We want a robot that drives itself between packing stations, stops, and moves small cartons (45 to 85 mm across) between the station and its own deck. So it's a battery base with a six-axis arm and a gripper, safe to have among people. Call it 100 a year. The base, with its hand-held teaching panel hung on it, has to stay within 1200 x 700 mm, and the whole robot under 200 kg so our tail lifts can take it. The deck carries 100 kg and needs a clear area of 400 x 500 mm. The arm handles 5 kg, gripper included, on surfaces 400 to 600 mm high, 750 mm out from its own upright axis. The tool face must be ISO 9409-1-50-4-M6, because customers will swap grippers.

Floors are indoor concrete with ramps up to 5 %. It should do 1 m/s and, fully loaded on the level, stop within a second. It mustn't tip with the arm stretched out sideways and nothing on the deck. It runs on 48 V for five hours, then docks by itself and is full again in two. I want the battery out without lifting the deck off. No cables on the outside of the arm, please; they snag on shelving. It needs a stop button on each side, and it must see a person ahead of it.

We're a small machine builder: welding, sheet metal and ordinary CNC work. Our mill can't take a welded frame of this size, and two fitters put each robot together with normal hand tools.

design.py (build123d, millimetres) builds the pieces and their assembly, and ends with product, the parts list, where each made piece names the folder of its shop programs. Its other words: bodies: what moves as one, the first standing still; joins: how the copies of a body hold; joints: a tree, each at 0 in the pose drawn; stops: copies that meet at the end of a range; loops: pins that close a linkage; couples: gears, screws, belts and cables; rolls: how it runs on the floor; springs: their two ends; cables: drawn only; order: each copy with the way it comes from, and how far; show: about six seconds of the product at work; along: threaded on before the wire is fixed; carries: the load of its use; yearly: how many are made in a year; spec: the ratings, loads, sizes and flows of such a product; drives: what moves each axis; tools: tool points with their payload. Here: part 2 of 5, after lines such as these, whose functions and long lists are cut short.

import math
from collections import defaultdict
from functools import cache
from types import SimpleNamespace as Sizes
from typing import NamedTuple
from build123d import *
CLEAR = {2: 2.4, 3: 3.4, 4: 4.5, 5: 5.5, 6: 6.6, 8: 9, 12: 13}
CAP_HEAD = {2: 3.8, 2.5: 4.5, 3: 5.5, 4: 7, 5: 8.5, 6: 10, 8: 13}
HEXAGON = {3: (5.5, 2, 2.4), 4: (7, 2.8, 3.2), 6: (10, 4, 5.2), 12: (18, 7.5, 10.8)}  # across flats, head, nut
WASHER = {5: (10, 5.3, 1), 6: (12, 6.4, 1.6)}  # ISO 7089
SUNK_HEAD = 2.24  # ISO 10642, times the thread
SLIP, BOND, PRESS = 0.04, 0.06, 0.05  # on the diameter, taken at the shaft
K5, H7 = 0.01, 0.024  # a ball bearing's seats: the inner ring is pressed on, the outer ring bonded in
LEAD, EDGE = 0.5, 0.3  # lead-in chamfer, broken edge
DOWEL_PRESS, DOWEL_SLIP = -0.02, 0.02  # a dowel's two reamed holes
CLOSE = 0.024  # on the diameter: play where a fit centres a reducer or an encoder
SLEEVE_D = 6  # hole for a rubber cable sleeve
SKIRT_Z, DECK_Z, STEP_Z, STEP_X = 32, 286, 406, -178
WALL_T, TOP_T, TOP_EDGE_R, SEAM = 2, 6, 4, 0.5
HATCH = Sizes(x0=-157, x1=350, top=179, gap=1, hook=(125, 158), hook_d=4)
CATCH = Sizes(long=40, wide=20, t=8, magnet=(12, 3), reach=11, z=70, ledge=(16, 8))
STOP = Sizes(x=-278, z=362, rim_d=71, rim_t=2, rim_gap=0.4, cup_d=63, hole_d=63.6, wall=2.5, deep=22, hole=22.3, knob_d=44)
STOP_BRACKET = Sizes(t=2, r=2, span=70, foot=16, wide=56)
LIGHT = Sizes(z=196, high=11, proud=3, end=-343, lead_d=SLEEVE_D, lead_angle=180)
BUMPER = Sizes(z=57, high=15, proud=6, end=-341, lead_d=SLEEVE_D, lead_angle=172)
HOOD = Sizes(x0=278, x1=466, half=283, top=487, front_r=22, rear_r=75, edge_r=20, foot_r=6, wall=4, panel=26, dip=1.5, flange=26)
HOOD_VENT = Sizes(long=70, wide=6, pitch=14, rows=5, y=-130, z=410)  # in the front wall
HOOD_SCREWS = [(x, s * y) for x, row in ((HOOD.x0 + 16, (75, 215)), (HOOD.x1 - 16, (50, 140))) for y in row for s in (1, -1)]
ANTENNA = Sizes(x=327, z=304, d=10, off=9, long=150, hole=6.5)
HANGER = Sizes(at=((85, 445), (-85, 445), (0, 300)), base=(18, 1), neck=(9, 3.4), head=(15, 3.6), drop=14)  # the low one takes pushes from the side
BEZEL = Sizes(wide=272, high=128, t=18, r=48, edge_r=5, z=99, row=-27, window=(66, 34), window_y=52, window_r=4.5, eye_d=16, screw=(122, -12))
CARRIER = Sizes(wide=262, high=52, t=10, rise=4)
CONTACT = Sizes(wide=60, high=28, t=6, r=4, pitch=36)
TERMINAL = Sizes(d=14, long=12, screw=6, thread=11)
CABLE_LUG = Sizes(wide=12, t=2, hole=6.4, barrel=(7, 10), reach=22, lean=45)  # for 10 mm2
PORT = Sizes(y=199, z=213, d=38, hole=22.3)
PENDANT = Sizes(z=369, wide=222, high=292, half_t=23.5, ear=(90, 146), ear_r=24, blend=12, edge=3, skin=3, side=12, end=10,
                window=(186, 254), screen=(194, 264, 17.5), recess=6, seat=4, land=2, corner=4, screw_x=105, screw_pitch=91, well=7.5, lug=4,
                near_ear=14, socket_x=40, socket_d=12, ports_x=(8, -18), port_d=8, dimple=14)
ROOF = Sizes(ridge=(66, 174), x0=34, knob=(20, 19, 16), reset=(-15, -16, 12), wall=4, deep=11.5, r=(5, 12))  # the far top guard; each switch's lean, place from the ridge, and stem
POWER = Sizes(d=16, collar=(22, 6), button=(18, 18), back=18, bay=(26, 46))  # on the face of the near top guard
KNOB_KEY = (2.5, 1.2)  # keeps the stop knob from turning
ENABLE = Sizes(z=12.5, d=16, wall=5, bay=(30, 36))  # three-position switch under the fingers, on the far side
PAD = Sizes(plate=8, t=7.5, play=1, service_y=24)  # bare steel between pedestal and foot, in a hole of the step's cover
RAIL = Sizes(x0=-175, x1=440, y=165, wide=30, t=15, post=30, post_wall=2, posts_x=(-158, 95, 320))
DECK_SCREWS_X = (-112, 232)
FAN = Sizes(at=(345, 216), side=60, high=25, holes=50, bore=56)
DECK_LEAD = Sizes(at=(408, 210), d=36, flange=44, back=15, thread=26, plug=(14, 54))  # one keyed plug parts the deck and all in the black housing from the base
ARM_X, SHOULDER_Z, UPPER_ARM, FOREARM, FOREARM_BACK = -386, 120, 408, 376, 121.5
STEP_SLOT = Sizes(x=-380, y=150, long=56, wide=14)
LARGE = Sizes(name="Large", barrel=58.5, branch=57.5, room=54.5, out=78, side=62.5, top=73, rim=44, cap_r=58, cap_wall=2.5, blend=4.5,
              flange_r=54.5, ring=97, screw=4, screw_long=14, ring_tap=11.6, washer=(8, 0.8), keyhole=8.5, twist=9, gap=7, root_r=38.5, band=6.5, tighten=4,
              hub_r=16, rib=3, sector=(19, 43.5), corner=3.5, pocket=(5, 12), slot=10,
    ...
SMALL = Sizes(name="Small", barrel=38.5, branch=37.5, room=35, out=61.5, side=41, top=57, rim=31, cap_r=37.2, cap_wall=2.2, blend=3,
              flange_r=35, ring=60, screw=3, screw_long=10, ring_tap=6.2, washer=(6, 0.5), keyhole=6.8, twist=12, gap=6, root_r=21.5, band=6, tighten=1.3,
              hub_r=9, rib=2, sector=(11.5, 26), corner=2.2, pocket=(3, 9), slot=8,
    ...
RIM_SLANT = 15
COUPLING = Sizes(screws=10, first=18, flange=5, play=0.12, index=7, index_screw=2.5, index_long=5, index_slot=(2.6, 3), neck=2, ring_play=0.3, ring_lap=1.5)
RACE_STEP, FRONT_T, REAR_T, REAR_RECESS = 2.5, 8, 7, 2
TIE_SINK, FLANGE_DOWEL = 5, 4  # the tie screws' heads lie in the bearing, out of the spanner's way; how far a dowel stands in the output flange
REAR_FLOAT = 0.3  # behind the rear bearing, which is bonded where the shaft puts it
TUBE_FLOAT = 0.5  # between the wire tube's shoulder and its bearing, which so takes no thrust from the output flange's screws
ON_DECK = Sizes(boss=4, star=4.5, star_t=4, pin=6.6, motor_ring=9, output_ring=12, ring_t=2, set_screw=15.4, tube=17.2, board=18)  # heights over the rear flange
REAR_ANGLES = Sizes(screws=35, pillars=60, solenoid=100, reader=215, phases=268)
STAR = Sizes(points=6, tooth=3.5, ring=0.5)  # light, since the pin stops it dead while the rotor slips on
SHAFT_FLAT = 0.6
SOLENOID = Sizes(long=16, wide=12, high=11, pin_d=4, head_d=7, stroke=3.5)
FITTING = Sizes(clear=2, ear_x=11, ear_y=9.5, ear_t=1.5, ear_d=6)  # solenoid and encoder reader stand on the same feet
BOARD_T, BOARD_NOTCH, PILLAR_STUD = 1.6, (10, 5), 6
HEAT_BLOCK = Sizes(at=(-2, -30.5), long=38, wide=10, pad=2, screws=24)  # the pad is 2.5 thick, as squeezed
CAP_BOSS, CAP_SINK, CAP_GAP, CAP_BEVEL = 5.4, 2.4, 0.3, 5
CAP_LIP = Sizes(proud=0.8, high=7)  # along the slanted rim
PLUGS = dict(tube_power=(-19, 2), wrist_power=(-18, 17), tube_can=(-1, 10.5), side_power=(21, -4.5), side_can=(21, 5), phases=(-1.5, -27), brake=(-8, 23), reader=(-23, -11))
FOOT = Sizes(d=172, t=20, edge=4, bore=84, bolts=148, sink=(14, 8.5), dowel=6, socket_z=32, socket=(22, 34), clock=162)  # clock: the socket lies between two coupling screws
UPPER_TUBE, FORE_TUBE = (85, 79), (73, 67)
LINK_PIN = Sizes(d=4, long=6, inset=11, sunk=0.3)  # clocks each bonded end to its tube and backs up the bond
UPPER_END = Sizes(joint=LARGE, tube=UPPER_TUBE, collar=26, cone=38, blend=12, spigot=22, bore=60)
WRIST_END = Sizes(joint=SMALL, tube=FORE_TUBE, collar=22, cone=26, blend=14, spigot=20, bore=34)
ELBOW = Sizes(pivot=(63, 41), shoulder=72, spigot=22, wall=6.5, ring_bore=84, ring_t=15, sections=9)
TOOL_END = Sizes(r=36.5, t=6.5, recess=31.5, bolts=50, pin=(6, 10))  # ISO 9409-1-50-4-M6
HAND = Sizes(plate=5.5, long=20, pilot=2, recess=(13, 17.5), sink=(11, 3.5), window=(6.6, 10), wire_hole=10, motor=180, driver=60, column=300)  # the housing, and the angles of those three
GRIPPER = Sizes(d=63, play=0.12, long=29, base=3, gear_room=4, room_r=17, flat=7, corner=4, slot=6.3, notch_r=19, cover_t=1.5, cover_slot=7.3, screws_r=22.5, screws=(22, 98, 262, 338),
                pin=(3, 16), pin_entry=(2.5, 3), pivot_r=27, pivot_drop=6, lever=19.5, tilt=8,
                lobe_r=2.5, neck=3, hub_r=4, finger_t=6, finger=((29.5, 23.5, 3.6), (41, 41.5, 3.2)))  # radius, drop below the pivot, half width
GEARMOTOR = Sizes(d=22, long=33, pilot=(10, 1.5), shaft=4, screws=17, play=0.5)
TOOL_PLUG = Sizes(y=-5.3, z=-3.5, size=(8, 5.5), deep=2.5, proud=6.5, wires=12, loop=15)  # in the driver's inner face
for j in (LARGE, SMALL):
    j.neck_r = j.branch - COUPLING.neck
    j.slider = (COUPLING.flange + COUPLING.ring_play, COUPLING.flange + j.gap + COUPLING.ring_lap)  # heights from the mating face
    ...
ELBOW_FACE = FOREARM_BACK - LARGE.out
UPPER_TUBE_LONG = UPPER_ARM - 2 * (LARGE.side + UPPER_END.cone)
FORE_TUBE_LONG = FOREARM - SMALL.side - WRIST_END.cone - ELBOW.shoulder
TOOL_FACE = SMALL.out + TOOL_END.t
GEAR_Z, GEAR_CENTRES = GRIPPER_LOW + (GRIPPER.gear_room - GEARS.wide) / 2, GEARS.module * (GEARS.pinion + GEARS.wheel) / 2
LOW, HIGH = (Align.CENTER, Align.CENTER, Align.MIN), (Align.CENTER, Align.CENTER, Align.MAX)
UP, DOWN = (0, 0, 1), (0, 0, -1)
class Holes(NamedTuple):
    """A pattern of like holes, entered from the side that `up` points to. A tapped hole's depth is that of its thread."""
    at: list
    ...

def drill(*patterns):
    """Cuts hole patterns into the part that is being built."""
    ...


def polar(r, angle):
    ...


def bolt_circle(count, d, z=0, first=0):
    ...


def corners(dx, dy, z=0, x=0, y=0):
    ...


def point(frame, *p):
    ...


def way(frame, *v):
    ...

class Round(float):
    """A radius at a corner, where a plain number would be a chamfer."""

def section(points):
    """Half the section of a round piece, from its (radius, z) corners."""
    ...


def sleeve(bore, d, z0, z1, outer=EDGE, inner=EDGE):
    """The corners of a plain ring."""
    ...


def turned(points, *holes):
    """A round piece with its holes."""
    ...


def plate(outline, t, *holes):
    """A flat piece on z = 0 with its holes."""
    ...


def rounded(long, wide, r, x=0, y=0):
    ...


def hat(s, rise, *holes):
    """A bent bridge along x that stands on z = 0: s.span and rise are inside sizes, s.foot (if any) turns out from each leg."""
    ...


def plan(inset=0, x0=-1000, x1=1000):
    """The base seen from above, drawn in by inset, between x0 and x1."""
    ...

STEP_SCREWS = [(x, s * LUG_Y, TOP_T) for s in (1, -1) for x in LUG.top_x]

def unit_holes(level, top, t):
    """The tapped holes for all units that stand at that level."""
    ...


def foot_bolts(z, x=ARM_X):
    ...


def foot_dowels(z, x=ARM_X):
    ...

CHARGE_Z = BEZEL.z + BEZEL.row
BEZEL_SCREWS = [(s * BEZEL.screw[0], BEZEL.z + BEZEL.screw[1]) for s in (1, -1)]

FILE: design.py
def make_hatch_ledge():
    """It stands on a catch and bears the hatch's weight; the magnets only keep the hatch in."""
    long, side = CATCH.ledge
    with BuildPart() as ledge:
        Box(long, side, side, align=LOW)
    return ledge.part


def make_hatch():
    h = HATCH
    with BuildPart() as hatch:
        with BuildSketch():
            add(rounded(h.x1 - h.x0 - 2 * h.gap, h.top - h.gap - SKIRT_Z, 2, (h.x0 + h.x1) / 2, (h.top - h.gap + SKIRT_Z) / 2))
            with Locations(h.hook):
                Circle(h.hook_d / 2, mode=Mode.SUBTRACT)
        extrude(amount=WALL_T)
    return hatch.part


STOP_BRACKET_RISE = STOP.deep + STOP.wall - WALL_T


def stop_bracket_holes():
    return [Holes([(0, 0, STOP_BRACKET_RISE + STOP_BRACKET.t)], STOP.hole, STOP_BRACKET.t)]


def make_stop_bracket():
    return hat(STOP_BRACKET, STOP_BRACKET_RISE, *stop_bracket_holes())


def stop_cup_profile():
    s = STOP
    r, floor = s.cup_d / 2, -s.deep - s.wall
    return [(s.hole / 2, floor), (r, floor, LEAD), (r, s.rim_gap), (s.rim_d / 2, s.rim_gap), (s.rim_d / 2, s.rim_t, LEAD), (r - s.wall, s.rim_t, LEAD), (r - s.wall, -s.deep), (s.hole / 2, -s.deep)]


def make_stop_cup():
    return turned(stop_cup_profile())


def make_stop_button():
    """IEC 60947-5-1, for a 22.3 hole."""
    r = STOP.knob_d / 2
    with BuildPart() as button:
        revolve(section([(0, -46), (10.5, -46), (10.5, -16), (11, -16), (11, 0), (15, 0), (15, 7), (9, 7), (9, 11), (r, 11), (r, STOP.deep), (0, STOP.deep)]), Axis.Z)
        fillet(button.edges().group_by(Axis.Z)[-1], 7)
    return button.part


def panel_nut(d, flats, t):
    with BuildPart() as nut:
        with BuildSketch():
            RegularPolygon(flats / 2, 6, major_radius=False)
            Circle(d / 2, mode=Mode.SUBTRACT)
        extrude(amount=t)
    return nut.part


def make_charge_socket():
    r = PORT.d / 2
    return turned([(0, -30), (10.5, -30), (10.5, -12), (11, -12), (11, 0), (r, 0), (r, 3, 1), (r - 6, 3), (r - 6, 1), (0, 1)])


def wrap(s):
    """A strip round the nose."""
    with BuildPart() as strip:
        with BuildSketch():
            add(plan(-s.proud, x1=s.end))
            add(plan(), mode=Mode.SUBTRACT)
        extrude(amount=s.high / 2, both=True)
    return strip.part


def make_light_strip():
    return wrap(LIGHT)


def make_bumper_strip():
    return wrap(BUMPER)


def deck_outline():
    with BuildSketch() as shape:
        add(plan(x0=STEP_X + SEAM))
        with Locations(FAN.at):
            Circle(FAN.bore / 2, mode=Mode.SUBTRACT)
        with Locations(DECK_LEAD.at):
            Circle(DECK_LEAD.d / 2 + 0.2, mode=Mode.SUBTRACT)
    return shape.sketch


DECK_SCREWS = [(x, s * RAIL.y, TOP_T) for x in DECK_SCREWS_X for s in (1, -1)]


def deck_holes():
    return [Holes(DECK_SCREWS, CLEAR[6], TOP_T, sink=SUNK_HEAD * 6), Holes([(x, y, TOP_T) for x, y in HOOD_SCREWS], CLEAR[4], TOP_T),
            Holes(corners(FAN.holes, FAN.holes, TOP_T, *FAN.at), 4, TOP_T, "tap"), *unit_holes(DECK_Z, TOP_T, TOP_T)]


def make_deck():
    with BuildPart() as deck:
        extrude(deck_outline(), TOP_T, dir=UP)
        rim = deck.faces().sort_by(Axis.Z)[-1].outer_wire().edges()
        fillet([e for e in rim if e.center().X > STEP_X + 1], TOP_EDGE_R)
        drill(*deck_holes())
    return deck.part


def make_deck_socket():
    s = DECK_LEAD
    return turned([(0, -s.thread), (s.d / 2, -s.thread, LEAD), (s.d / 2, 0), (s.flange / 2, 0), (s.flange / 2, 3), (s.d / 2, 3), (s.d / 2, s.back, 1), (0, s.back)])


def make_deck_plug():
    s, (top, end) = DECK_LEAD, DECK_LEAD.plug
    return turned([(0, -end), (s.flange / 2, -end, 2), (s.flange / 2, -top), (s.d / 2, -top, LEAD), (s.d / 2, -s.thread), (0, -s.thread)])


def step_top_outline():
    with BuildSketch() as shape:
        add(plan(x1=STEP_X))
        with Locations((ARM_X, 0)):
            Circle(FOOT.d / 2 + PAD.play, mode=Mode.SUBTRACT)
        with Locations((STEP_SLOT.x, STEP_SLOT.y)):
            SlotOverall(STEP_SLOT.long, STEP_SLOT.wide, rotation=90, mode=Mode.SUBTRACT)
    return shape.sketch


def step_top_holes():
    return [Holes(STEP_SCREWS, CLEAR[6], TOP_T, sink=SUNK_HEAD * 6)]


def make_step_top():
    with BuildPart() as top:
        extrude(step_top_outline(), TOP_T, dir=UP)
        fillet(top.faces().sort_by(Axis.Z)[-1].outer_wire().edges(), TOP_EDGE_R)
        drill(*step_top_holes())
    return top.part


def make_slot_grommet():
    s = STEP_SLOT
    with BuildPart() as grommet:
        with BuildSketch():
            SlotOverall(s.long + 0.4, s.wide + 0.4, rotation=90)
        extrude(amount=-TOP_T)
        with BuildSketch():
            SlotOverall(s.long + 4, s.wide + 4, rotation=90)
        extrude(amount=1)
    return grommet.part


def hood_plan(inset=0):
    h = HOOD
    with BuildSketch() as shape:
        with Locations(((h.x0 + h.x1) / 2, 0)):
            Rectangle(h.x1 - h.x0 - 2 * inset, 2 * (h.half - inset))
        fillet(shape.vertices().group_by(Axis.X)[-1], h.rear_r - inset)
        fillet(shape.vertices().group_by(Axis.X)[0], max(h.front_r - inset, 11))
    return shape.sketch


HOOD_HIGH = HOOD.top - DECK_Z


def hood_body(inset=0):
    """The black housing as a closed body, or the room inside it."""
    with BuildPart() as body:
        extrude(Pos(0, 0, inset) * hood_plan(inset), HOOD_HIGH - 2 * inset, dir=UP)
        fillet(body.edges().group_by(Axis.Z)[-1], HOOD.edge_r - inset)
        fillet(body.edges().group_by(Axis.Z)[0], HOOD.foot_r - inset)
        loft([Pos(0, 0, HOOD_HIGH - inset - z) * hood_plan(HOOD.panel + 4 * z - inset / 8) for z in (0, HOOD.dip)], ruled=True, mode=Mode.SUBTRACT)
    return body.part


def hood_vents():
    v = HOOD_VENT
    with BuildSketch() as slots:
        with Locations((v.y, v.z - DECK_Z)), GridLocations(v.long + 14, v.pitch, 2, v.rows):
            SlotOverall(v.long, v.wide)
    return slots.sketch


def hood_holes():
    h = HOOD
    return [Holes([(x, y, 0) for x, y in HOOD_SCREWS], 5, h.wall, up=DOWN),
            *[Holes([(ANTENNA.x, s * h.half, ANTENNA.z - DECK_Z)], ANTENNA.hole, h.wall, up=(0, s, 0)) for s in (1, -1)]]


def make_hood():
    with BuildPart() as hood:
        add(hood_body())
        add(hood_body(HOOD.wall), mode=Mode.SUBTRACT)
        extrude(hood_plan(HOOD.flange), HOOD.wall, dir=UP, mode=Mode.SUBTRACT)
        extrude(Plane.YZ.offset(HOOD.x0) * hood_vents(), HOOD.wall, dir=(1, 0, 0), mode=Mode.SUBTRACT)
        drill(*hood_holes())
    return hood.part


def make_antenna():
    a = ANTENNA
    with BuildPart() as antenna:
        Cylinder(3, 10, align=HIGH)
        Cylinder(a.d / 2 + 1, a.off + a.d / 2 + 1, align=LOW)
        with Locations((0, 0, a.off)):
            Cone(a.d / 2, a.d / 2 - 1, a.long, rotation=(-90, 0, 0), align=LOW)
    return antenna.part


def bezel_windows():
    b = BEZEL
    with BuildSketch() as windows:
        with Locations((b.window_y, b.row), (-b.window_y, b.row)):
            RectangleRounded(*b.window, b.window_r)
    return windows.sketch


def bezel_holes():
    b = BEZEL
    return [Holes([(x, y - b.z, b.t) for x, y in BEZEL_SCREWS], CLEAR[6], b.t, counterbore=(WASHER[6][0] + 1, 8)), Holes([(0, b.row, b.t)], b.eye_d, b.t)]


def make_charge_bezel():
    b = BEZEL
    with BuildPart() as bezel:
        extrude(rounded(b.wide, b.high, b.r), b.t, dir=UP)
        fillet(bezel.edges().group_by(Axis.Z)[-1], b.edge_r)
        extrude(bezel_windows(), b.t, dir=UP, mode=Mode.SUBTRACT)
        drill(*bezel_holes())
    return bezel.part


CONTACT_SCREWS = [(a * BEZEL.window_y + b * CONTACT.pitch / 2, 0) for a in (1, -1) for b in (1, -1)]


def contact_carrier_outline():
    return rounded(CARRIER.wide, CARRIER.high, 4, 0, CARRIER.rise)


def contact_carrier_holes():
    t = CARRIER.t
    return [Holes([(x, y - CHARGE_Z, t) for x, y in BEZEL_SCREWS], CLEAR[6], t), Holes([(x, y, t) for x, y in CONTACT_SCREWS], CLEAR[5], t), Holes([(0, 0, t)], 12, t, "tap", pitch=1),
            Holes([(s * BEZEL.window_y, 0, t) for s in (1, -1)], TERMINAL.d + 0.5, t)]


def make_contact_carrier():
    return plate(contact_carrier_outline(), CARRIER.t, *contact_carrier_holes())


def charge_contact_holes():
    return [Holes([(s * CONTACT.pitch / 2, 0, 0) for s in (1, -1)], 5, CONTACT.t, "tap", DOWN), Holes([(0, 0, -TERMINAL.long)], TERMINAL.screw, TERMINAL.thread, "tap", DOWN, blind=True)]


def make_charge_contact():
    with BuildPart() as contact:
        extrude(rounded(CONTACT.wide, CONTACT.high, CONTACT.r), CONTACT.t, dir=UP)
        Cylinder(TERMINAL.d / 2, TERMINAL.long, align=HIGH)
        drill(*charge_contact_holes())
    return contact.part


def make_cable_lug():
    """Its palm lies on z = 0, and its barrel, crimped on the cable, points along x."""
    c, (d, long) = CABLE_LUG, CABLE_LUG.barrel
    with BuildPart() as lug:
        with BuildSketch():
            Circle(c.wide / 2)
            Polygon((0, -c.wide / 2), (c.wide / 2, -c.wide / 2), (c.reach - long + 1, -d / 3), (c.reach - long + 1, d / 3), (c.wide / 2, c.wide / 2), (0, c.wide / 2), align=None)
            Circle(c.hole / 2, mode=Mode.SUBTRACT)
        extrude(amount=c.t)
        with Locations(Plane((c.reach, 0, d / 2 + 0.2), z_dir=(1, 0, 0))):
            Cylinder(d / 2, long, align=HIGH)
    return lug.part


def make_docking_sensor():
    return turned([(0, -CARRIER.t - 8), (6, -CARRIER.t - 8), (6, 0), (7.5, 0), (7.5, 10, 1), (0, 10)])


# ================================================================ pendant
HANGER_HIGH = HANGER.base[1] + HANGER.neck[1] + HANGER.head[1]
PENDANT_SCREWS = [(s * PENDANT.screw_x, (k - 1.5) * PENDANT.screw_pitch) for s in (1, -1) for k in range(4)]


def hanger_stud_profile():
    (base_d, z1), (neck_d, neck), (head_d, _), r = HANGER.base, HANGER.neck, HANGER.head, CLEAR[4] / 2
    return [(r, 0), (base_d / 2, 0), (base_d / 2, z1), (neck_d / 2, z1), (neck_d / 2, z1 + neck), (head_d / 2, z1 + neck), (head_d / 2, HANGER_HIGH, 1), (r, HANGER_HIGH)]


def make_hanger_stud():
    return turned(hanger_stud_profile())


def roof_at(x, down=0):
    """The point at x on the far top guard, or on a line that far inside it."""
    lean = math.radians((ROOF.knob if x > ROOF.ridge[0] else ROOF.reset)[0])
    return x, ROOF.ridge[1] - (x - ROOF.ridge[0]) * math.tan(lean) - down / math.cos(lean)


def roof_frame(switch):
    """Where a switch stands on that guard; y points out of it."""
    lean, along, _ = switch
    return Pos(*ROOF.ridge) * Rot(0, 0, -lean) * Pos(along, 0)


def handed(sketch, s):
    """s is -1 in the half that is turned over."""
    return sketch if s > 0 else mirror(sketch, Plane.YZ, mode=Mode.PRIVATE)


def pendant_outline(s):
    """With a guard at each corner."""
    p, (x, y) = PENDANT, PENDANT.ear
    shoulders = [roof_at(ROOF.x0), roof_at(x + p.ear_r)]
    with BuildSketch() as outline:
        with Locations((x, y)):
            Circle(p.ear_r)
            Rectangle(4 * p.ear_r, p.ear_r, align=(Align.CENTER, Align.MIN), mode=Mode.SUBTRACT)
        Polygon((ROOF.x0, y), (x + p.ear_r, y), shoulders[1], ROOF.ridge, shoulders[0], align=None)
        Rectangle(p.wide, p.high)
        with Locations((x, -y), (-x, -y)):
            Circle(p.ear_r)
        with Locations((-x, y + p.near_ear / 2)):
            SlotCenterToCenter(p.near_ear, 2 * p.ear_r, rotation=90)
        for corner, r in zip(shoulders, ROOF.r):
            fillet(outline.vertices().sort_by_distance(corner)[0], r)
        fillet([v for v in outline.vertices() if abs(abs(v.Y) - p.high / 2) < 1e-6 and abs(v.X) < x or abs(abs(v.X) - p.wide / 2) < 1e-6], p.blend)
    return handed(outline.sketch, s)


def roof_bay(s):
    """Room for the nut and contacts of the stop knob and the reset button, with its floor."""
    p, w = PENDANT, ROOF.wall
    x0, x1, y = ROOF.x0 + w, p.screen[0] / 2, p.high / 2 - 2 * p.end
    (_, y0), (_, y1), slopes = roof_at(x0, w), roof_at(x1, w), [math.tan(math.radians(-k[0])) for k in (ROOF.reset, ROOF.knob)]
    ridge = (y1 - y0 + slopes[0] * x0 - slopes[1] * x1) / (slopes[0] - slopes[1])
    with BuildSketch() as bay:
        Polygon((x0, y), (x1, y), (x1, y1), (ridge, y0 + slopes[0] * (ridge - x0)), (x0, y0), align=None)
        fillet(bay.vertices(), p.corner + 0.5)
    return handed(bay.sketch, s), p.half_t - ROOF.deep


def pendant_back_bays():
    p, (long, wide) = PENDANT, ENABLE.bay
    return [roof_bay(1), (rounded(long, wide, p.corner + 0.5, p.wide / 2 - ENABLE.wall - long / 2), p.skin)]


def knob_keyway():
    with BuildSketch() as slot:
        with Locations(roof_frame(ROOF.knob) * Pos(0, -ROOF.wall / 2)):
            SlotCenterToCenter(ROOF.wall + 2, KNOB_KEY[0] + 0.2, rotation=90)
    return handed(slot.sketch, -1), PENDANT.half_t - ROOF.knob[2] / 2 - KNOB_KEY[1]


def pendant_back_rooms():
    """Each pocket with its floor. This one is narrower than the screen, so that its rim presses the screen into the front."""
    p = PENDANT
    return [(rounded(p.screen[0] - 2 * p.land, p.high - 2 * p.end, p.corner), p.skin)]


def pendant_front_rooms():
    p = PENDANT
    return [(rounded(p.wide - 2 * p.side, p.high - 2 * p.end, p.corner), p.recess + p.seat), (rounded(p.screen[0] + 0.4, p.screen[1] + 0.4, p.corner), p.recess), (rounded(*p.window, p.corner), 0)]


def pendant_seats(s):
    """Half of each seat for a switch or socket, as its diameter and its inner and outer end."""
    p = PENDANT
    top = [(k[2], *[point(roof_frame(k), 0, y)[:2] for y in (-ROOF.wall - k[2] / 2 - 1, 1)]) for k in (ROOF.knob, ROOF.reset)]
    low = [(d, (x, p.end + d / 2 + 1 - p.high / 2), (x, -p.high / 2 - 1)) for d, x in [(p.socket_d, p.socket_x)] + [(p.port_d, x) for x in p.ports_x]]
    return [(d, (s * a[0], a[1]), (s * b[0], b[1])) for d, a, b in top + low]


def pendant_half(s, rooms):
    """A tray with its outer face on z = 0; the halves meet at half_t."""
    p = PENDANT
    with BuildPart() as half:
        extrude(pendant_outline(s), p.half_t, dir=UP)
        chamfer(half.edges().group_by(Axis.Z)[0], p.edge)
        for room, floor in rooms:
            extrude(Pos(0, 0, floor) * room, p.half_t, dir=UP, mode=Mode.SUBTRACT)
        for d, a, b in pendant_seats(s):
            with Locations(Plane((*a, p.half_t), x_dir=UP, z_dir=Vector(b) - Vector(a))):
                Cylinder(d / 2, math.dist(a, b), align=LOW, mode=Mode.SUBTRACT)
    return half.part


def pendant_keyholes():
    p, h = PENDANT, HANGER
    with BuildSketch() as holes:
        with Locations(*[(y, z - p.z - h.drop) for y, z in h.at]):
            Circle(h.head[0] / 2 + 0.5)
            with Locations((0, h.drop / 2 - 0.2)):
                SlotCenterToCenter(h.drop, h.neck[0] + 0.4, rotation=90)
    return holes.sketch


def pendant_wells():
    with BuildSketch() as wells:
        with Locations(*[(x + math.copysign(6, x), y) for x, y in PENDANT_SCREWS]):
            SlotCenterToCenter(12, PENDANT.well)
    return wells.sketch


def pendant_screw_holes(d, depth, blind=False):
    return Holes([(x, y, PENDANT.half_t) for x, y in PENDANT_SCREWS], d, depth, blind=blind)


PENDANT_BACK_HOLES, PENDANT_FRONT_HOLES = pendant_screw_holes(3.9, PENDANT.lug), pendant_screw_holes(2.8, 14, True)
ENABLE_HOLE = Holes([(PENDANT.wide / 2, 0, ENABLE.z)], ENABLE.d + 0.5, ENABLE.wall, up=(1, 0, 0))
PENDANT_DIMPLES = [(s * PENDANT.ear[0], -PENDANT.ear[1] - 3, 0) for s in (1, -1)]
POWER_HOLE = Holes([(PENDANT.ear[0], PENDANT.ear[1] + PENDANT.near_ear, 0)], POWER.d + 0.5, PENDANT.recess, up=DOWN)

def power_bay():
    """Room for the power button's nut, open to the screen; with its floor."""
    (wide, long), (x, y, _) = POWER.bay, POWER_HOLE.at[0]
    return Pos(x - 1, y + (wide - long) / 2) * rounded(wide, long, PENDANT.corner + 0.5), PENDANT.recess


def make_pendant_back():
    p = PENDANT
    with BuildPart() as back:
        add(pendant_half(1, pendant_back_rooms() + pendant_back_bays()))
        extrude(pendant_keyholes(), p.skin, dir=UP, mode=Mode.SUBTRACT)
        extrude(pendant_wells(), p.half_t - p.lug, dir=UP, mode=Mode.SUBTRACT)
        drill(PENDANT_BACK_HOLES, ENABLE_HOLE)
    return back.part


def make_pendant_front():
    p = PENDANT
    with BuildPart() as front:
        add(pendant_half(-1, pendant_front_rooms() + [roof_bay(-1), power_bay(), knob_keyway()]))
        with Locations(*PENDANT_DIMPLES):
            Cone(p.dimple / 2, 0, p.dimple / 2, align=LOW, mode=Mode.SUBTRACT)
        drill(PENDANT_FRONT_HOLES, POWER_HOLE)
    return front.part


def make_pendant_screen():
    return plate(rounded(*PENDANT.screen[:2], PENDANT.corner), PENDANT.screen[2])


SWITCH_THREAD, KNOB_BACK, RESET_BACK, ENABLE_BACK = 10, 30, 20, 24  # lengths behind the panel's face


def make_pendant_knob():
    """IEC 60947-5-1, for a 16 hole with a keyway."""
    r, w = ROOF.knob[2] / 2, ROOF.wall
    with BuildPart() as knob:
        revolve(section([(0, -KNOB_BACK), (r - 0.5, -KNOB_BACK), (r - 0.5, -SWITCH_THREAD), (r, -SWITCH_THREAD), (r, -w), (r - 0.1, -w), (r - 0.1, 0), (17, 0), (17, 12, 3), (10, 12), (10, 17),
                         (15, 17, 1), (14, 36, 3), (0, 36)]), Axis.Z)
        Box(KNOB_KEY[0], r + KNOB_KEY[1] - 0.2, w - 1, align=(Align.CENTER, Align.MAX, Align.MAX))
    return knob.part


def make_enabling_switch():
    r = ENABLE.d / 2
    return turned([(0, -ENABLE_BACK), (r - 0.5, -ENABLE_BACK), (r - 0.5, -SWITCH_THREAD), (r, -SWITCH_THREAD), (r, 0), (r + 1, 0), (r + 1, 10, 2), (0, 10)])


def make_power_button():
    (collar, t), (d, high), r = POWER.collar, POWER.button, POWER.d / 2
    return turned([(0, -POWER.back), (r - 0.5, -POWER.back), (r - 0.5, -SWITCH_THREAD), (r, -SWITCH_THREAD), (r, 0), (collar / 2, 0), (collar / 2, t, 1), (d / 2, t), (d / 2, high, 2), (0, high)])


def inlet(d, wall, back, head_d, head):
    """A round fitting that lies between the pendant's halves, with a collar behind the wall."""
    r = d / 2 - 0.1
    return turned([(0, -back), (r + 2, -back), (r + 2, -wall), (r, -wall), (r, 0), (head_d / 2, 0), (head_d / 2, head, 1), (0, head)])


def make_reset_button():
    return inlet(ROOF.reset[2], ROOF.wall, RESET_BACK, 18, 4)


def make_pendant_socket():
    """It grips the lead's sheath and turns it toward the holder."""
    return inlet(PENDANT.socket_d, PENDANT.end, PENDANT.end + 3, 20, 13)


def make_pendant_port():
    return inlet(PENDANT.port_d, PENDANT.end, PENDANT.end + 3, 12, 3)


# ================================================================ couplings between the links
def coupling_screws(j, z=0):
    return bolt_circle(COUPLING.screws, j.ring, z, COUPLING.first)


def coupling_holes(j, port):
    """The ring of tapped holes in a mating face, and the index screw's hole in its lip."""
    c = COUPLING
    return [Holes([point(port, *p) for p in coupling_screws(j)], j.screw, j.ring_tap, "tap", way(port), blind=True),
            Holes([point(port, *polar(j.branch, c.index), c.flange / 2)], c.index_screw, j.branch - j.flange_r + 0.5, "tap", way(port, *polar(1, c.index), 0))]


def keyhole(j, angle):
    """The screw's head passes the round end; a twist brings it over the slot."""
    with BuildSketch() as hole:
        with BuildLine(mode=Mode.PRIVATE) as path:
            CenterArc((0, 0), j.ring / 2, angle, j.twist)
        SlotArc(path.wire(), CLEAR[j.screw])
        with Locations(polar(j.ring / 2, angle + j.twist)):
            Circle(j.keyhole / 2)
    return hole.sketch


def index_slot(j):
    wide, deep = COUPLING.index_slot
    with BuildSketch() as slot:
        with Locations(Rot(0, 0, COUPLING.index) * Pos(j.flange_r, 0)):
            SlotOverall(2 * deep + wide / 2, wide)
    return slot.sketch


def flange_cuts(j):
    with BuildSketch() as cuts:
        for k in range(COUPLING.screws):
            add(keyhole(j, COUPLING.first + 360 * k / COUPLING.screws))
        add(index_slot(j))
    return cuts.sketch


def keyed_flange(j, profile, *holes):
    with BuildPart() as flange:
        revolve(section(profile), Axis.Z)
        extrude(flange_cuts(j), COUPLING.flange, dir=UP, mode=Mode.SUBTRACT)
        drill(*holes)
    return flange.part


def slider_ring_profile(j):
    (z0, z1), bore = j.slider, j.neck_r + 0.15
    return [(bore, z0), (j.branch, z0), (j.branch, z1, EDGE), (bore, z1, EDGE)]


def slider_ring(j):
    return turned(slider_ring_profile(j))


def band(j):
    return turned(sleeve(2 * j.neck_r, 2 * j.branch, j.slider[1], j.neck_top, 0, 0))


# ================================================================ joint module, in two sizes
def housing_bore(j):
    """From the output end: bearing seat, bulkhead, spline seat, stator seat, room for the board."""
    r, cup, spline, stator = j.bearing[1] / 2, j.cup_d / 2 + 1, j.spline[0] / 2, j.stator[0] / 2
    return [(0, j.end), (r + LEAD, j.end), (r, j.end + LEAD), (r, j.cup_z), (cup, j.cup_z), (cup, j.spline_z), (spline, j.spline_z), (spline, 0), (stator, 0),
            (stator, j.shoulder, LEAD), (j.room, j.shoulder), (j.room, j.top), (0, j.top)]


def rib_pocket(j, k):
    """The kth pocket between the ribs of the side face; the first lies toward the cap."""
    half = 180 / COUPLING.screws
    apex = j.rib / 2 / math.sin(math.radians(half))
    with BuildSketch() as pocket:
        Circle(j.sector[1])
        Circle(j.sector[0], mode=Mode.SUBTRACT)
        Polygon((apex, 0), *[Vector(apex, 0) + Vector(polar(j.ring, a)) for a in (-half, half)], align=None, mode=Mode.INTERSECT)
        fillet(pocket.vertices(), j.corner)
    return Rot(0, 0, 2 * half * k) * pocket.sketch


def rib_depth(j, k):
    return j.pocket[3 <= k <= COUPLING.screws - 3]


def wire_way(j):
    """From the middle of the side face to the window under the board."""
    with BuildSketch() as slot:
        Circle(j.hub_r)
        with Locations((j.sector[1] / 2, 0)):
            SlotOverall(j.sector[1], j.slot)
    return slot.sketch


def spline_dowels(j, z):
    return bolt_circle(2, j.bolts, z, 180 / j.ties)


def spline_pin(j, z):
    """The seat centres the circular spline; one diamond pin, in the first of its two dowel holes, only clocks it."""
    return Pos(spline_dowels(j, z)[0]) * Rot(0, 0, 180 / j.ties)


def flange_pin(j, z):
    """The pilot centres the output flange; one diamond pin, with its head down, only clocks it."""
    return Pos(*polar(j.dowels[0] / 2, 180 / j.out_count), z) * Rot(0, 0, 180 / j.out_count) * Rot(180, 0, 0)


def cup_dowels(j, z):
    return bolt_circle(2, j.dowels[1], z)


def housing_holes(j):
    return [Holes(bolt_circle(j.ties, j.bolts, j.cup_z), CLEAR[j.tie[0]], j.bulkhead, up=DOWN), Holes([point(spline_pin(j, j.spline_z), 0, 0, 0)], j.dowel[0] + DOWEL_PRESS, j.dowel[1] / 2, blind=True),
            Holes(bolt_circle(3, j.flange_bolts, j.shoulder, REAR_ANGLES.screws), 3, 6, "tap", blind=True), *coupling_holes(j, j.port)]


@cache
def housing_blank(barrel, branch, blend):
    with BuildPart() as tee:
        Cylinder(barrel, 4 * barrel, rotation=(0, 0, 180))
        with BuildSketch(Plane.YZ):
            Circle(branch)
        extrude(amount=2 * barrel)
        fillet([e for e in tee.edges() if e.geom_type not in (GeomType.CIRCLE, GeomType.LINE)], blend)
    return tee.part


def housing_skin(j):
    """Barrel and side branch, blended into each other, before their ends are cut."""
    return housing_blank(j.barrel, j.branch, j.blend)


def housing(j):
    neck_top, far = j.neck_top - j.out, 3 * j.barrel
    with BuildPart() as body:
        add(housing_skin(j))
        revolve(section([(0, j.end), (j.neck_r - LEAD, j.end), (j.neck_r, j.end + LEAD), (j.neck_r, neck_top), (far, neck_top), (far, -far), (0, -far)]), Axis.Z, mode=Mode.SUBTRACT)
        split(bisect_by=Plane.YZ.offset(j.side + COUPLING.flange), keep=Keep.BOTTOM)
        revolve(section(housing_bore(j)), Axis.Z, mode=Mode.SUBTRACT)
        split(bisect_by=j.rim_plane, keep=Keep.BOTTOM)
        with Locations(j.port):
            Cylinder(j.flange_r, COUPLING.flange, align=LOW, mode=Mode.SUBTRACT)
        for k in range(1, COUPLING.screws):
            extrude(j.port * rib_pocket(j, k), rib_depth(j, k), dir=(-1, 0, 0), mode=Mode.SUBTRACT)
        extrude(j.port * wire_way(j), j.side - j.slot_floor, dir=(-1, 0, 0), mode=Mode.SUBTRACT)
        drill(*housing_holes(j))
    return body.part


def output_flange_profile(j):
    """On its mating face; its hub bears on the output bearing's inner ring and pilots in it."""
    r, t, pilot, bore = j.flange_r - COUPLING.play / 2, COUPLING.flange, (j.bearing[0] - SLIP) / 2, j.tube_ball[0] / 2
    return [(bore, 0), (r, 0, LEAD), (r, t), (j.root_r, t), (j.root_r, j.hub, EDGE), (pilot, j.hub), (pilot, j.pilot_top, EDGE), (bore, j.pilot_top)]


def output_flange_holes(j):
    d = j.out_screw[0]
    return [Holes(bolt_circle(j.out_count, j.out_bolts), CLEAR[d], j.hub, up=DOWN, sink=SUNK_HEAD * d), Holes([point(flange_pin(j, j.hub), 0, 0, 0)], j.dowel[0] + DOWEL_SLIP, FLANGE_DOWEL + 0.5, "ream", blind=True)]


def output_flange(j):
    return keyed_flange(j, output_flange_profile(j), *output_flange_holes(j))


def wire_tube_long(j):
    return j.out + j.deck + ON_DECK.tube


def wire_tube_seats(j):
    """Its shoulders: one stops on the output flange, the other stands clear under the ball bearing, in which the tube slides."""
    return j.pilot_top, j.out + j.shaft_top - j.tube_ball[2] - TUBE_FLOAT


def wire_tube_profile(j):
    r, seat, (low, high), top = j.tube[0] / 2, (j.tube_ball[0] - CLOSE) / 2, wire_tube_seats(j), wire_tube_long(j)
    return [(r - j.tube[1], 0), (seat, 0, EDGE), (seat, low), (r, low), (r, high), (seat, high), (seat, top, EDGE), (r - j.tube[1], top)]


def wire_tube(j):
    return turned(wire_tube_profile(j))


def wire_guard(j):
    return turned(sleeve(j.tube[0] - 2 * j.tube[1], j.tube_ball[0], 0, 1.5))


def front_flange_profile(j):
    z0, top, r = j.front_z, j.front_top, (j.spline[0] - CLOSE) / 2
    lip, seal, seat = j.ball[0] / 2 + 1, j.seal[0] / 2, (j.ball[1] + H7) / 2
    return [(lip, z0), (r, z0, LEAD), (r, z0 + FRONT_T, EDGE), (j.boss_d / 2, z0 + FRONT_T), (j.boss_d / 2, top), (seat, top, EDGE), (seat, top - j.ball[2]),
            (seal, top - j.ball[2], EDGE), (seal, z0 + 1), (lip, z0 + 1)]


def front_flange_holes(j):
    return [Holes(bolt_circle(j.ties, j.bolts, j.front_z + FRONT_T), j.tie[0], FRONT_T, "tap")]


def front_flange(j):
    return turned(front_flange_profile(j), *front_flange_holes(j))


def rotor_shaft_profile(j):
    bore, end, ball, collar, magnet = j.shaft_bore / 2, (j.shaft_end - CLOSE) / 2, (j.ball[0] + K5) / 2, j.collar_d / 2, (j.rotor[1] - BOND) / 2
    (z0, wave), (star, z1) = shaft_ends(j)
    seat, floor = (j.tube_ball[1] + H7) / 2, z1 - j.tube_ball[2] - REAR_FLOAT
    return [(bore, z0), (end, z0, EDGE), (end, wave), (ball, wave, EDGE), (ball, j.front_top), (collar, j.front_top), (collar, -2), (magnet + 1.5, -2), (magnet + 1.5, 0),
            (magnet, 0), (magnet, j.stator[2], EDGE), (collar, j.stator[2]), (collar, j.rear_ball_z), (ball, j.rear_ball_z), (ball, star, EDGE), (end, star),
            (end, z1, EDGE), (seat, z1, EDGE), (seat, floor), (bore, floor)]


def shaft_ends(j):
    """The seat of the wave generator, which a flat drives, and that of the brake star."""
    return (j.spline_z + 1, j.front_z - 1), (j.deck + ON_DECK.star, j.shaft_top)


def flat_bore(j):
    with BuildSketch() as bore:
        Circle(j.shaft_end / 2)
        with Locations((j.shaft_end / 2 - SHAFT_FLAT, 0)):
            Rectangle(j.shaft_end, j.shaft_end, align=(Align.MIN, Align.CENTER), mode=Mode.SUBTRACT)
    return bore.sketch


def shaft_flat(j):
    return (j.shaft_end - CLOSE) / 2 - SHAFT_FLAT


def rotor_shaft(j):
    with BuildPart() as shaft:
        revolve(section(rotor_shaft_profile(j)), Axis.Z)
        z0, z1 = shaft_ends(j)[0]
        with Locations((shaft_flat(j), 0, z0)):
            Box(j.shaft_end, j.shaft_end, z1 - z0, align=(Align.MIN, Align.CENTER, Align.MIN), mode=Mode.SUBTRACT)
    return shaft.part


def rear_flange_profile(j):
    r, pilot, recess = j.room - 0.5, (j.stator[0] - SLIP) / 2, j.coil[0] / 2 + 0.75
    under, top, seat, lip = j.shoulder + REAR_RECESS, j.deck + ON_DECK.boss, (j.ball[1] + H7) / 2, j.seal[0] / 2
    return [(seat, under, EDGE), (recess, under), (recess, j.shoulder - 1.5), (pilot, j.shoulder - 1.5, EDGE), (pilot, j.shoulder), (r, j.shoulder, EDGE), (r, j.deck, EDGE),
            (j.boss_d / 2, j.deck), (j.boss_d / 2, top, EDGE), (lip, top), (lip, top - 1 + REAR_FLOAT), (seat, top - 1 + REAR_FLOAT)]


def fitting_frame(j, angle):
    """Where the solenoid or the encoder reader stands: x points away from the star."""
    return Rot(0, 0, angle) * Pos(j.star_r + FITTING.clear, 0, j.deck)


FITTING_SCREWS = [(FITTING.ear_x, s * FITTING.ear_y, FITTING.ear_t) for s in (1, -1)]


def phase_hole(j):
    return polar(j.phase_r, REAR_ANGLES.phases)


def heat_block_screws(z):
    (x, y), half = HEAT_BLOCK.at, HEAT_BLOCK.screws / 2
    return [(x + s * half, y, z) for s in (1, -1)]


def rear_flange_holes(j):
    a = REAR_ANGLES
    feet = [point(fitting_frame(j, angle), x, y, 0) for angle in (a.solenoid, a.reader) for x, y, _ in FITTING_SCREWS]
    return [Holes(bolt_circle(3, j.flange_bolts, j.deck, a.screws), CLEAR[3], REAR_T), Holes(bolt_circle(3, 2 * j.pillar_r, j.deck, a.pillars) + feet, 3, REAR_T, "tap"),
            Holes([(*phase_hole(j), j.deck)], SLEEVE_D, REAR_T - REAR_RECESS),
            *[Holes(heat_block_screws(j.shoulder + REAR_RECESS), CLEAR[3], REAR_T - REAR_RECESS, up=DOWN, sink=SUNK_HEAD * 3)] * (j is LARGE)]


def rear_flange_notch(j):
    return rounded(40, j.slot + 1, 3.5, j.slot_floor - 1 + 20)


def rear_flange(j):
    with BuildPart() as flange:
        revolve(section(rear_flange_profile(j)), Axis.Z)
        extrude(rear_flange_notch(j), j.top, dir=UP, mode=Mode.SUBTRACT)
        drill(*rear_flange_holes(j))
    return flange.part


def brake_star_bore(j):
    return Holes([(0, 0, ON_DECK.star_t)], j.shaft_end + 2 * STAR.ring, ON_DECK.star_t, "ream")


def brake_star(j):
    with BuildPart() as star:
        with BuildSketch():
            Circle(j.star_hub)
            with PolarLocations(j.star_r / 2, STAR.points, REAR_ANGLES.solenoid + 180 / STAR.points):
                Rectangle(j.star_r, STAR.tooth)
            Circle(j.star_r, mode=Mode.INTERSECT)
        extrude(amount=ON_DECK.star_t)
        drill(brake_star_bore(j))
    return star.part


def board_outline(j):
    wide, deep = BOARD_NOTCH
    with BuildSketch() as shape:
        Circle(j.board_r)
        Circle(j.board_hole / 2, mode=Mode.SUBTRACT)
        with PolarLocations(j.board_r, 3):
            RectangleRounded(2 * deep, wide, 2, mode=Mode.SUBTRACT)
    return shape.sketch


def board_screws(j, z=0):
    return bolt_circle(3, 2 * j.pillar_r, z, REAR_ANGLES.pillars)


def plug(j, name):
    return tuple(v * j.spread for v in PLUGS[name])


def drive_board(j):
    return plate(board_outline(j), BOARD_T, Holes(board_screws(j, BOARD_T), 3.2, BOARD_T))


HEAT_BLOCK_TAPS = Holes(heat_block_screws(0), 3, 9, "tap", DOWN, blind=True)


def make_heat_block():
    """It stands on the rear flange, under the bridge."""
    b = HEAT_BLOCK
    with BuildPart() as block:
        with Locations(b.at):
            Box(b.long, b.wide, ON_DECK.board - b.pad, align=LOW)
        drill(HEAT_BLOCK_TAPS)
    return block.part


def make_gap_pad():
    b = HEAT_BLOCK
    return plate(rounded(b.long, b.wide, 0.5, *b.at), b.pad)


def cap_rim(j):
    """The lowest level of a cap's slanted rim, and the radius of its lip there."""
    return j.rim - j.barrel * math.tan(math.radians(RIM_SLANT)) - 1, j.barrel + CAP_LIP.proud + 0.2


def cap(j):
    (low, lip), r, w, bevel = cap_rim(j), j.cap_r, j.cap_wall, CAP_BEVEL
    with BuildPart() as lid:
        revolve(section([(0, low), (lip, low), (r + CAP_LIP.proud, j.top), (0, j.top)]), Axis.Z)
        split(bisect_by=j.rim_plane.offset(CAP_LIP.high), keep=Keep.BOTTOM)
        revolve(section([(0, low), (lip - CAP_LIP.proud, low), (r, j.top - bevel, Round(w + 1)), (r - bevel, j.top, Round(w + 1)), (0, j.top)]), Axis.Z)
        revolve(section([(0, low), (j.barrel - w, low), (r - w, j.top - bevel - 0.4 * w, Round(1)), (r - bevel - 0.4 * w, j.top - w, Round(1)), (0, j.top - w)]), Axis.Z, mode=Mode.SUBTRACT)
        split(bisect_by=j.rim_plane.offset(CAP_GAP), keep=Keep.TOP)
        with Locations(*board_screws(j, j.top - w + 0.2)):
            Cone(4.4, 4.6, CAP_BOSS - w + 0.2, align=HIGH)
        with Locations((0, 0, j.top)):
            Cylinder(r / 2, 0.3, align=HIGH, mode=Mode.SUBTRACT)
        drill(Holes(board_screws(j, j.top), CLEAR[3], CAP_BOSS, counterbore=(6.3, CAP_SINK)))
    return lid.part


# ---------------------------------------------------------------- its bought parts
def bearing_outer(j):
    r, mid = j.race_d / 2, j.end + j.bearing[2] / 2
    return turned([(r, j.end), (j.bearing[1] / 2, j.end, LEAD), (j.bearing[1] / 2, j.cup_z, LEAD), (r, j.cup_z), (r, mid + 1), (r + 1, mid), (r, mid - 1)],
                  Holes(bolt_circle(j.ties, j.bolts, j.end), CLEAR[j.tie[0]], j.bearing[2], up=DOWN, counterbore=(CAP_HEAD[j.tie[0]] + 0.5, TIE_SINK)))


def bearing_taps(j):
    return [Holes(bolt_circle(j.out_count, j.out_bolts, j.end - RACE_STEP), j.out_screw[0], j.out_screw[1] - j.hub + 1.5, "tap", DOWN),
            Holes(bolt_circle(6, j.cup_bolts, j.cup_z, 30), j.cup_screw[0], j.cup_screw[1] - 1, "tap")]


def bearing_inner(j):
    """Its pilot centres the flexspline."""
    r, mid, z0, (d, long) = j.race_d / 2 - 0.04, j.end + j.bearing[2] / 2, j.end - RACE_STEP, j.dowel
    bore, pilot, top, neck = j.bearing[0] / 2, (j.bearing[0] - CLOSE) / 2, j.cup_z + j.cup_boss[1] - 0.3, j.tube[0] / 2 + 0.5
    return turned([(bore, z0, LEAD), (r, z0), (r, mid - 1), (r + 1, mid), (r, mid + 1), (r, j.cup_z), (pilot, j.cup_z), (pilot, top, EDGE), (neck, top), (neck, mid + 1, EDGE), (bore, mid + 1)],
                  *bearing_taps(j), Holes([point(flange_pin(j, z0), 0, 0, 0)], d + DOWEL_PRESS, long - FLANGE_DOWEL, up=DOWN), Holes(cup_dowels(j, j.cup_z), d + DOWEL_PRESS, long - j.cup_boss[1]))


def flexspline(j):
    r, (boss_d, boss), z0, z1 = j.cup_d / 2, j.cup_boss, j.cup_z, j.front_z - 1
    return turned([(j.bearing[0] / 2, z0), (boss_d / 2, z0), (boss_d / 2, z0 + 1), (r, z0 + 1), (r, z1), (r - 0.6, z1), (r - 0.6, z0 + 1.6), (boss_d / 2, z0 + 1.6), (boss_d / 2, z0 + boss),
                   (j.bearing[0] / 2, z0 + boss)], Holes(bolt_circle(6, j.cup_bolts, z0 + boss, 30), CLEAR[j.cup_screw[0]], boss), Holes(cup_dowels(j, z0 + boss), j.dowel[0] + DOWEL_SLIP, boss))


def circular_spline(j):
    return turned(sleeve(j.cup_d + 0.2, j.spline[0] - CLOSE, j.spline_z, j.front_z, LEAD), Holes(bolt_circle(j.ties, j.bolts, j.front_z), CLEAR[j.tie[0]], j.spline[1]),
                  Holes(spline_dowels(j, j.front_z), j.dowel[0] + DOWEL_SLIP, j.spline[1]))


def wave_generator(j):
    with BuildPart() as cam:
        revolve(section(sleeve(0, j.cup_d - 1.4, *shaft_ends(j)[0])), Axis.Z)
        extrude(flat_bore(j), j.out, dir=DOWN, mode=Mode.SUBTRACT)
    return cam.part


def stator(j):
    (d, bore, long), (coil_d, coil_bore, over) = j.stator, j.coil
    r = (d - BOND) / 2
    return turned([(bore / 2, 0), (coil_bore / 2, 0), (coil_bore / 2, -over, 1), (coil_d / 2, -over, 1), (coil_d / 2, 0), (r, 0, EDGE), (r, long), (coil_d / 2, long),
                   (coil_d / 2, long + over, 1), (coil_bore / 2, long + over, 1), (coil_bore / 2, long), (bore / 2, long)])


def rotor(j):
    return turned(sleeve(j.rotor[1], j.rotor[0], 0, j.stator[2]))


def ball_inner(j):
    return turned(sleeve(j.ball[0], j.ball_split - 0.2, 0, j.ball[2], 0))


def ball_outer(j):
    return turned(sleeve(j.ball_split + 0.2, j.ball[1], 0, j.ball[2], inner=0))


def shaft_seal(j):
    return turned(sleeve(j.ball[0], j.seal[0] + 0.2, 0, j.seal[1]))


def tube_ball_inner(j):
    bore, d, long = j.tube_ball
    return turned(sleeve(bore, (bore + d) / 2 - 0.4, 0, long, 0, 0.1))


def tube_ball_outer(j):
    bore, d, long = j.tube_ball
    return turned(sleeve((bore + d) / 2, d, 0, long, 0.1, 0))


def tolerance_ring(j):
    return turned(sleeve(j.shaft_end - CLOSE - PRESS, j.shaft_end + 2 * STAR.ring + PRESS, 0, ON_DECK.star_t, 0.15, 0.15))


def motor_ring(j):
    """Its hub slides on and is bonded with a medium retaining compound; it stops on the tolerance ring, and leaves room for a puller."""
    bore, hub, r, under = j.shaft_end / 2, j.shaft_end / 2 + 1.5, j.star_r + 0.5, ON_DECK.star + ON_DECK.star_t - ON_DECK.motor_ring
    return turned([(bore, under, EDGE), (hub, under), (hub, 0), (r, 0, EDGE), (r, ON_DECK.ring_t, EDGE), (bore, ON_DECK.ring_t)])


def output_ring_tap(j):
    return Holes([(j.ring_hub / 2, 0, ON_DECK.set_screw - ON_DECK.output_ring)], 2.5, (j.ring_hub - j.tube_ball[0]) / 2 + 0.3, "tap", (1, 0, 0))


def output_ring(j):
    """Its hub stops on the inner ring of the tube's bearing."""
    (bore, d, _), r, t = j.tube_ball, j.star_r + 0.5, ON_DECK.ring_t
    boss, under, top = (bore + d) / 4 - 0.2, ON_DECK.motor_ring + t - ON_DECK.output_ring, ON_DECK.tube - ON_DECK.output_ring
    return turned([(bore / 2, under, 0.2), (boss, under), (boss, 0), (r, 0, EDGE), (r, t, EDGE), (j.ring_hub / 2, t), (j.ring_hub / 2, top, EDGE), (bore / 2, top)], output_ring_tap(j))


def fitting(long, wide, high):
    """A small block on two feet, for the rear flange."""
    f = FITTING
    with BuildPart() as block:
        Box(long, wide, high, align=(Align.MIN, Align.CENTER, Align.MIN))
        with BuildSketch():
            with Locations((f.ear_x, 0)):
                SlotCenterToCenter(2 * f.ear_y, f.ear_d, rotation=90)
        extrude(amount=f.ear_t)
        drill(Holes(FITTING_SCREWS, CLEAR[3], f.ear_t))
    return block.part


def make_brake_solenoid():
    s = SOLENOID
    with BuildPart() as frame:
        add(fitting(s.long, s.wide, s.high))
        with Locations(Plane((0, 0, ON_DECK.pin), z_dir=(1, 0, 0))):
            Cylinder(s.pin_d / 2 + 0.03, s.long / 2, align=LOW, mode=Mode.SUBTRACT)
            with Locations((0, 0, s.long / 2 - s.stroke)):
                Cylinder(s.head_d / 2 + 0.03, s.long / 2 + s.stroke - 2, align=LOW, mode=Mode.SUBTRACT)
    return frame.part


def make_brake_pin():
    """Drawn back, as it is while the arm has power."""
    s = SOLENOID
    return turned([(0, 0.5 - FITTING.clear), (s.pin_d / 2, 0.5 - FITTING.clear, EDGE), (s.pin_d / 2, s.long / 2), (s.head_d / 2, s.long / 2), (s.head_d / 2, s.long - 2), (0, s.long - 2)])


def make_encoder_reader():
    with BuildPart() as reader:
        add(fitting(SOLENOID.long - 2, SOLENOID.wide, ON_DECK.motor_ring))
        with Locations((-1, 0, ON_DECK.motor_ring)):
            Box(7, SOLENOID.wide, ON_DECK.output_ring + ON_DECK.ring_t - ON_DECK.motor_ring, align=(Align.MIN, Align.CENTER, Align.MIN))
    return reader.part


def hex_pillar(long):
    with BuildPart() as pillar:
        with BuildSketch():
            RegularPolygon(HEXAGON[3][0] / 2, 6, major_radius=False)
        extrude(amount=long)
        Cylinder(1.5, PILLAR_STUD, align=HIGH)
        drill(pillar_tap(long))
    return pillar.part


def pillar_tap(long):
    return Holes([(0, 0, long)], 3, PILLAR_STUD + 1, "tap")


# ---------------------------------------------------------------- the pieces that are made, in both sizes
def make_large_housing():
    return housing(LARGE)


def make_small_housing():
    return housing(SMALL)


def make_large_output_flange():
    return output_flange(LARGE)


def make_small_output_flange():
    return output_flange(SMALL)


def make_large_wire_tube():
    return wire_tube(LARGE)


def make_small_wire_tube():
    return wire_tube(SMALL)


def make_large_front_flange():
    return front_flange(LARGE)


def make_small_front_flange():
    return front_flange(SMALL)


def make_large_rotor_shaft():
    return rotor_shaft(LARGE)


def make_small_rotor_shaft():
    return rotor_shaft(SMALL)


def make_large_rear_flange():
    return rear_flange(LARGE)


def make_small_rear_flange():
    return rear_flange(SMALL)


def make_large_brake_star():
    return brake_star(LARGE)


def make_small_brake_star():
    return brake_star(SMALL)


def make_large_drive_board():
    return drive_board(LARGE)


def make_small_drive_board():
    return drive_board(SMALL)


def make_large_cap():
    return cap(LARGE)


def make_small_cap():
    return cap(SMALL)


def make_large_slider_ring():
    return slider_ring(LARGE)


def make_small_slider_ring():
    return slider_ring(SMALL)


# ================================================================ foot, links and tool end
FOOT_FACE = SHOULDER_Z - LARGE.out
FOOT_PORT = Pos(0, 0, FOOT_FACE) * Rot(0, 0, FOOT.clock)


def foot_profile():
    f, j, lip = FOOT, LARGE, FOOT_FACE + COUPLING.flange
    return [(f.bore / 2, 0, LEAD), (f.d / 2, 0, LEAD), (f.d / 2, f.t, Round(f.edge)), (j.branch, f.t, Round(1.5)), (j.branch, lip, EDGE), (j.flange_r, lip, LEAD), (j.flange_r, FOOT_FACE), (f.bore / 2, FOOT_FACE)]


def foot_holes():
    f = FOOT
    return [Holes(foot_bolts(f.t, 0), CLEAR[8], f.t, counterbore=f.sink), Holes(foot_dowels(0, 0), f.dowel + 0.03, 10, "ream", DOWN, blind=True),
            *coupling_holes(LARGE, FOOT_PORT), Holes([(0, LARGE.branch, f.socket_z)], 16, LARGE.branch - f.bore / 2 + 1.5, "tap", (0, 1, 0))]


def make_foot():
    return turned(foot_profile(), *foot_holes())


def make_foot_socket():
    d, long = FOOT.socket
    return turned([(0, -12), (8, -12), (8, 0), (d / 2, 0), (d / 2, long / 2), (d / 2 - 2, long / 2), (d / 2 - 2, long, 2), (0, long)])


def link_end_profile(e):
    """Keyhole flange, spanner gap, neck for the slider ring, collar, and the spigot that is bonded into the tube."""
    j, t, spigot = e.joint, COUPLING.flange, (e.tube[1] - 2 * BOND) / 2
    r = j.flange_r - COUPLING.play / 2
    return [(e.bore / 2, 0, LEAD), (r, 0, LEAD), (r, t), (j.root_r, t), (j.root_r, t + j.gap), (j.neck_r, t + j.gap), (j.neck_r, j.neck_top), (j.branch, j.neck_top), (j.branch, e.collar, Round(e.blend)),
            (e.tube[0] / 2, e.cone), (spigot, e.cone), (spigot, e.cone + e.spigot, 1), (spigot - 3.5, e.cone + e.spigot, LEAD), (spigot - 3.5, j.neck_top), (e.bore / 2, j.neck_top)]


def spigot_pin_hole(e):
    return Holes([(-e.tube[1] / 2, 0, e.cone + LINK_PIN.inset)], LINK_PIN.d + 0.03, 4.5, "ream", (-1, 0, 0))


def tube_pin_holes(size, long):
    """In one line, from one jig."""
    return Holes([(-size[0] / 2, 0, z) for z in (LINK_PIN.inset, long - LINK_PIN.inset)], LINK_PIN.d - 0.02, 4, "ream", (-1, 0, 0))


def make_upper_arm_end():
    return keyed_flange(LARGE, link_end_profile(UPPER_END), spigot_pin_hole(UPPER_END))


def make_forearm_end():
    return keyed_flange(SMALL, link_end_profile(WRIST_END), spigot_pin_hole(WRIST_END))


def link_tube_profile(size, long, spigot):
    """Bored at each end for the spigot that is bonded into it."""
    r, seat, bore, deep = size[0] / 2, size[1] / 2, size[1] / 2 - 0.5, spigot + 0.5
    return [(seat, 0, LEAD), (r, 0), (r, long), (seat, long, LEAD), (seat, long - deep), (bore, long - deep), (bore, deep), (seat, deep)]


def make_upper_arm_tube():
    return turned(link_tube_profile(UPPER_TUBE, UPPER_TUBE_LONG, UPPER_END.spigot), tube_pin_holes(UPPER_TUBE, UPPER_TUBE_LONG))


def make_forearm_tube():
    return turned(link_tube_profile(FORE_TUBE, FORE_TUBE_LONG, ELBOW.spigot), tube_pin_holes(FORE_TUBE, FORE_TUBE_LONG))


ELBOW_PORT = Pos(0, 0, ELBOW_FACE)
ELBOW_PIN_HOLE = Holes([(ELBOW.shoulder + LINK_PIN.inset, FORE_TUBE[1] / 2, 0)], LINK_PIN.d + 0.03, 4.5, "ream", (0, 1, 0))


def elbow_sections(wall=0):
    """Circles that fan round the inside of the bend, from the J3 flange to the forearm tube."""
    (px, pz), out = ELBOW.pivot, []
    for k in range(ELBOW.sections):
        t = k / (ELBOW.sections - 1)
        ease = t * t * (3 - 2 * t)
        (c, s), reach = polar(1, 90 * t), px + (pz - px) * ease
        with BuildSketch(Plane((px - reach * c, 0, pz - reach * s), x_dir=(c, 0, s), z_dir=(s, 0, -c))) as ring:
            with Locations(Rot(0, 0, 135)):  # the seam runs along the back of the bend
                Circle(LARGE.branch + (FORE_TUBE[0] / 2 - LARGE.branch) * ease - wall)
        out.append(ring.sketch)
    return out


def elbow_skin(face, shoulder):
    """The elbow's outside, with its flange end at z = face and its tube end at x = shoulder."""
    px, pz = ELBOW.pivot
    with BuildPart() as skin:
        loft(elbow_sections())
        with Locations((0, 0, pz)):
            Cylinder(LARGE.branch, face - pz, align=LOW)
        with BuildSketch(Plane.YZ.offset(px)):
            Circle(FORE_TUBE[0] / 2)
        extrude(amount=shoulder - px)
    return skin.part


def elbow_room(face, end):
    """The cored room, open to z = face and to x = end; it leaves a ring for the coupling's screws."""
    e = ELBOW
    with BuildPart() as room:
        loft(elbow_sections(e.wall))
        with BuildSketch(Plane.YZ.offset(e.pivot[0])):
            Circle(FORE_TUBE[0] / 2 - e.wall)
        extrude(amount=end - e.pivot[0])
        with Locations((0, 0, ELBOW_FACE - e.ring_t)):
            Cylinder(LARGE.branch + 2, 2 * e.ring_t, align=LOW, mode=Mode.SUBTRACT)
        with Locations((0, 0, ELBOW_FACE - e.ring_t - 1)):
            Cylinder(e.ring_bore / 2, face - ELBOW_FACE + e.ring_t + 1, align=LOW)
        fillet(max(room.edges().filter_by(GeomType.BSPLINE).filter_by_position(Axis.Z, ELBOW_FACE - e.ring_t - 0.1, ELBOW_FACE - e.ring_t + 0.1), key=lambda edge: edge.length), 3)
    return room.part


def make_elbow():
    e, lip = ELBOW, ELBOW_FACE + COUPLING.flange
    with BuildPart() as elbow:
        add(elbow_skin(lip, e.shoulder))
        with BuildSketch(Plane.YZ.offset(e.shoulder)):
            Circle(FORE_TUBE[1] / 2 - BOND)
        extrude(amount=e.spigot)
        add(elbow_room(lip, e.shoulder + e.spigot), mode=Mode.SUBTRACT)
        with Locations(ELBOW_PORT):
            Cylinder(LARGE.flange_r, COUPLING.flange, align=LOW, mode=Mode.SUBTRACT)
        drill(*coupling_holes(LARGE, ELBOW_PORT), ELBOW_PIN_HOLE)
    return elbow.part


TOOL_PORT = Pos(0, 0, -SMALL.out)

TOOL_PIN = (TOOL_END.bolts / 2, 0, -TOOL_FACE)
TOOL_SCREWS = bolt_circle(4, TOOL_END.bolts, -TOOL_FACE, 45)
MOTOR_AT = polar(GEAR_CENTRES, HAND.motor)


def motor_bay():
    with BuildSketch() as bay:
        with Locations(MOTOR_AT):
            Circle(GEARMOTOR.d / 2 + GEARMOTOR.play)
    return bay.sketch


def tool_end_profile():
    t, j, lip = TOOL_END, SMALL, COUPLING.flange - SMALL.out
    return [(t.recess / 2, -TOOL_FACE, LEAD), (j.branch, -TOOL_FACE, j.branch - t.r), (j.branch, lip, EDGE), (j.flange_r, lip, LEAD), (j.flange_r, -j.out), (t.recess / 2, -j.out, EDGE)]


def tool_end_holes():
    t, (ring, index) = TOOL_END, coupling_holes(SMALL, TOOL_PORT)
    return [Holes(TOOL_SCREWS, 6, t.t, "tap", DOWN), Holes([TOOL_PIN], t.pin[0] + DOWEL_PRESS, t.t, "ream", DOWN), ring._replace(depth=t.t, blind=False), index]


def make_tool_end():
    """The back of the gripper's motor stands in a bay beside its recess."""
    with BuildPart() as flange:
        revolve(section(tool_end_profile()), Axis.Z)
        extrude(TOOL_PORT * motor_bay(), TOOL_END.t, dir=DOWN, mode=Mode.SUBTRACT)
        drill(*tool_end_holes())
    return flange.part


# ================================================================ gripper
DRIVER_AT = Rot(0, 0, HAND.driver)
WIRE_HOLE = point(DRIVER_AT, TOOL_PLUG.wires, -TOOL_PLUG.y, HAND.pilot - TOOL_FACE)


def gripper_screws(z):
    return [(*polar(GRIPPER.screws_r, angle), z) for angle in GRIPPER.screws]


def finger_slots(start, wide=GRIPPER.slot):
    with BuildSketch() as slots:
        with PolarLocations(start + 20, 3):
            SlotOverall(40, wide)
    return slots.sketch
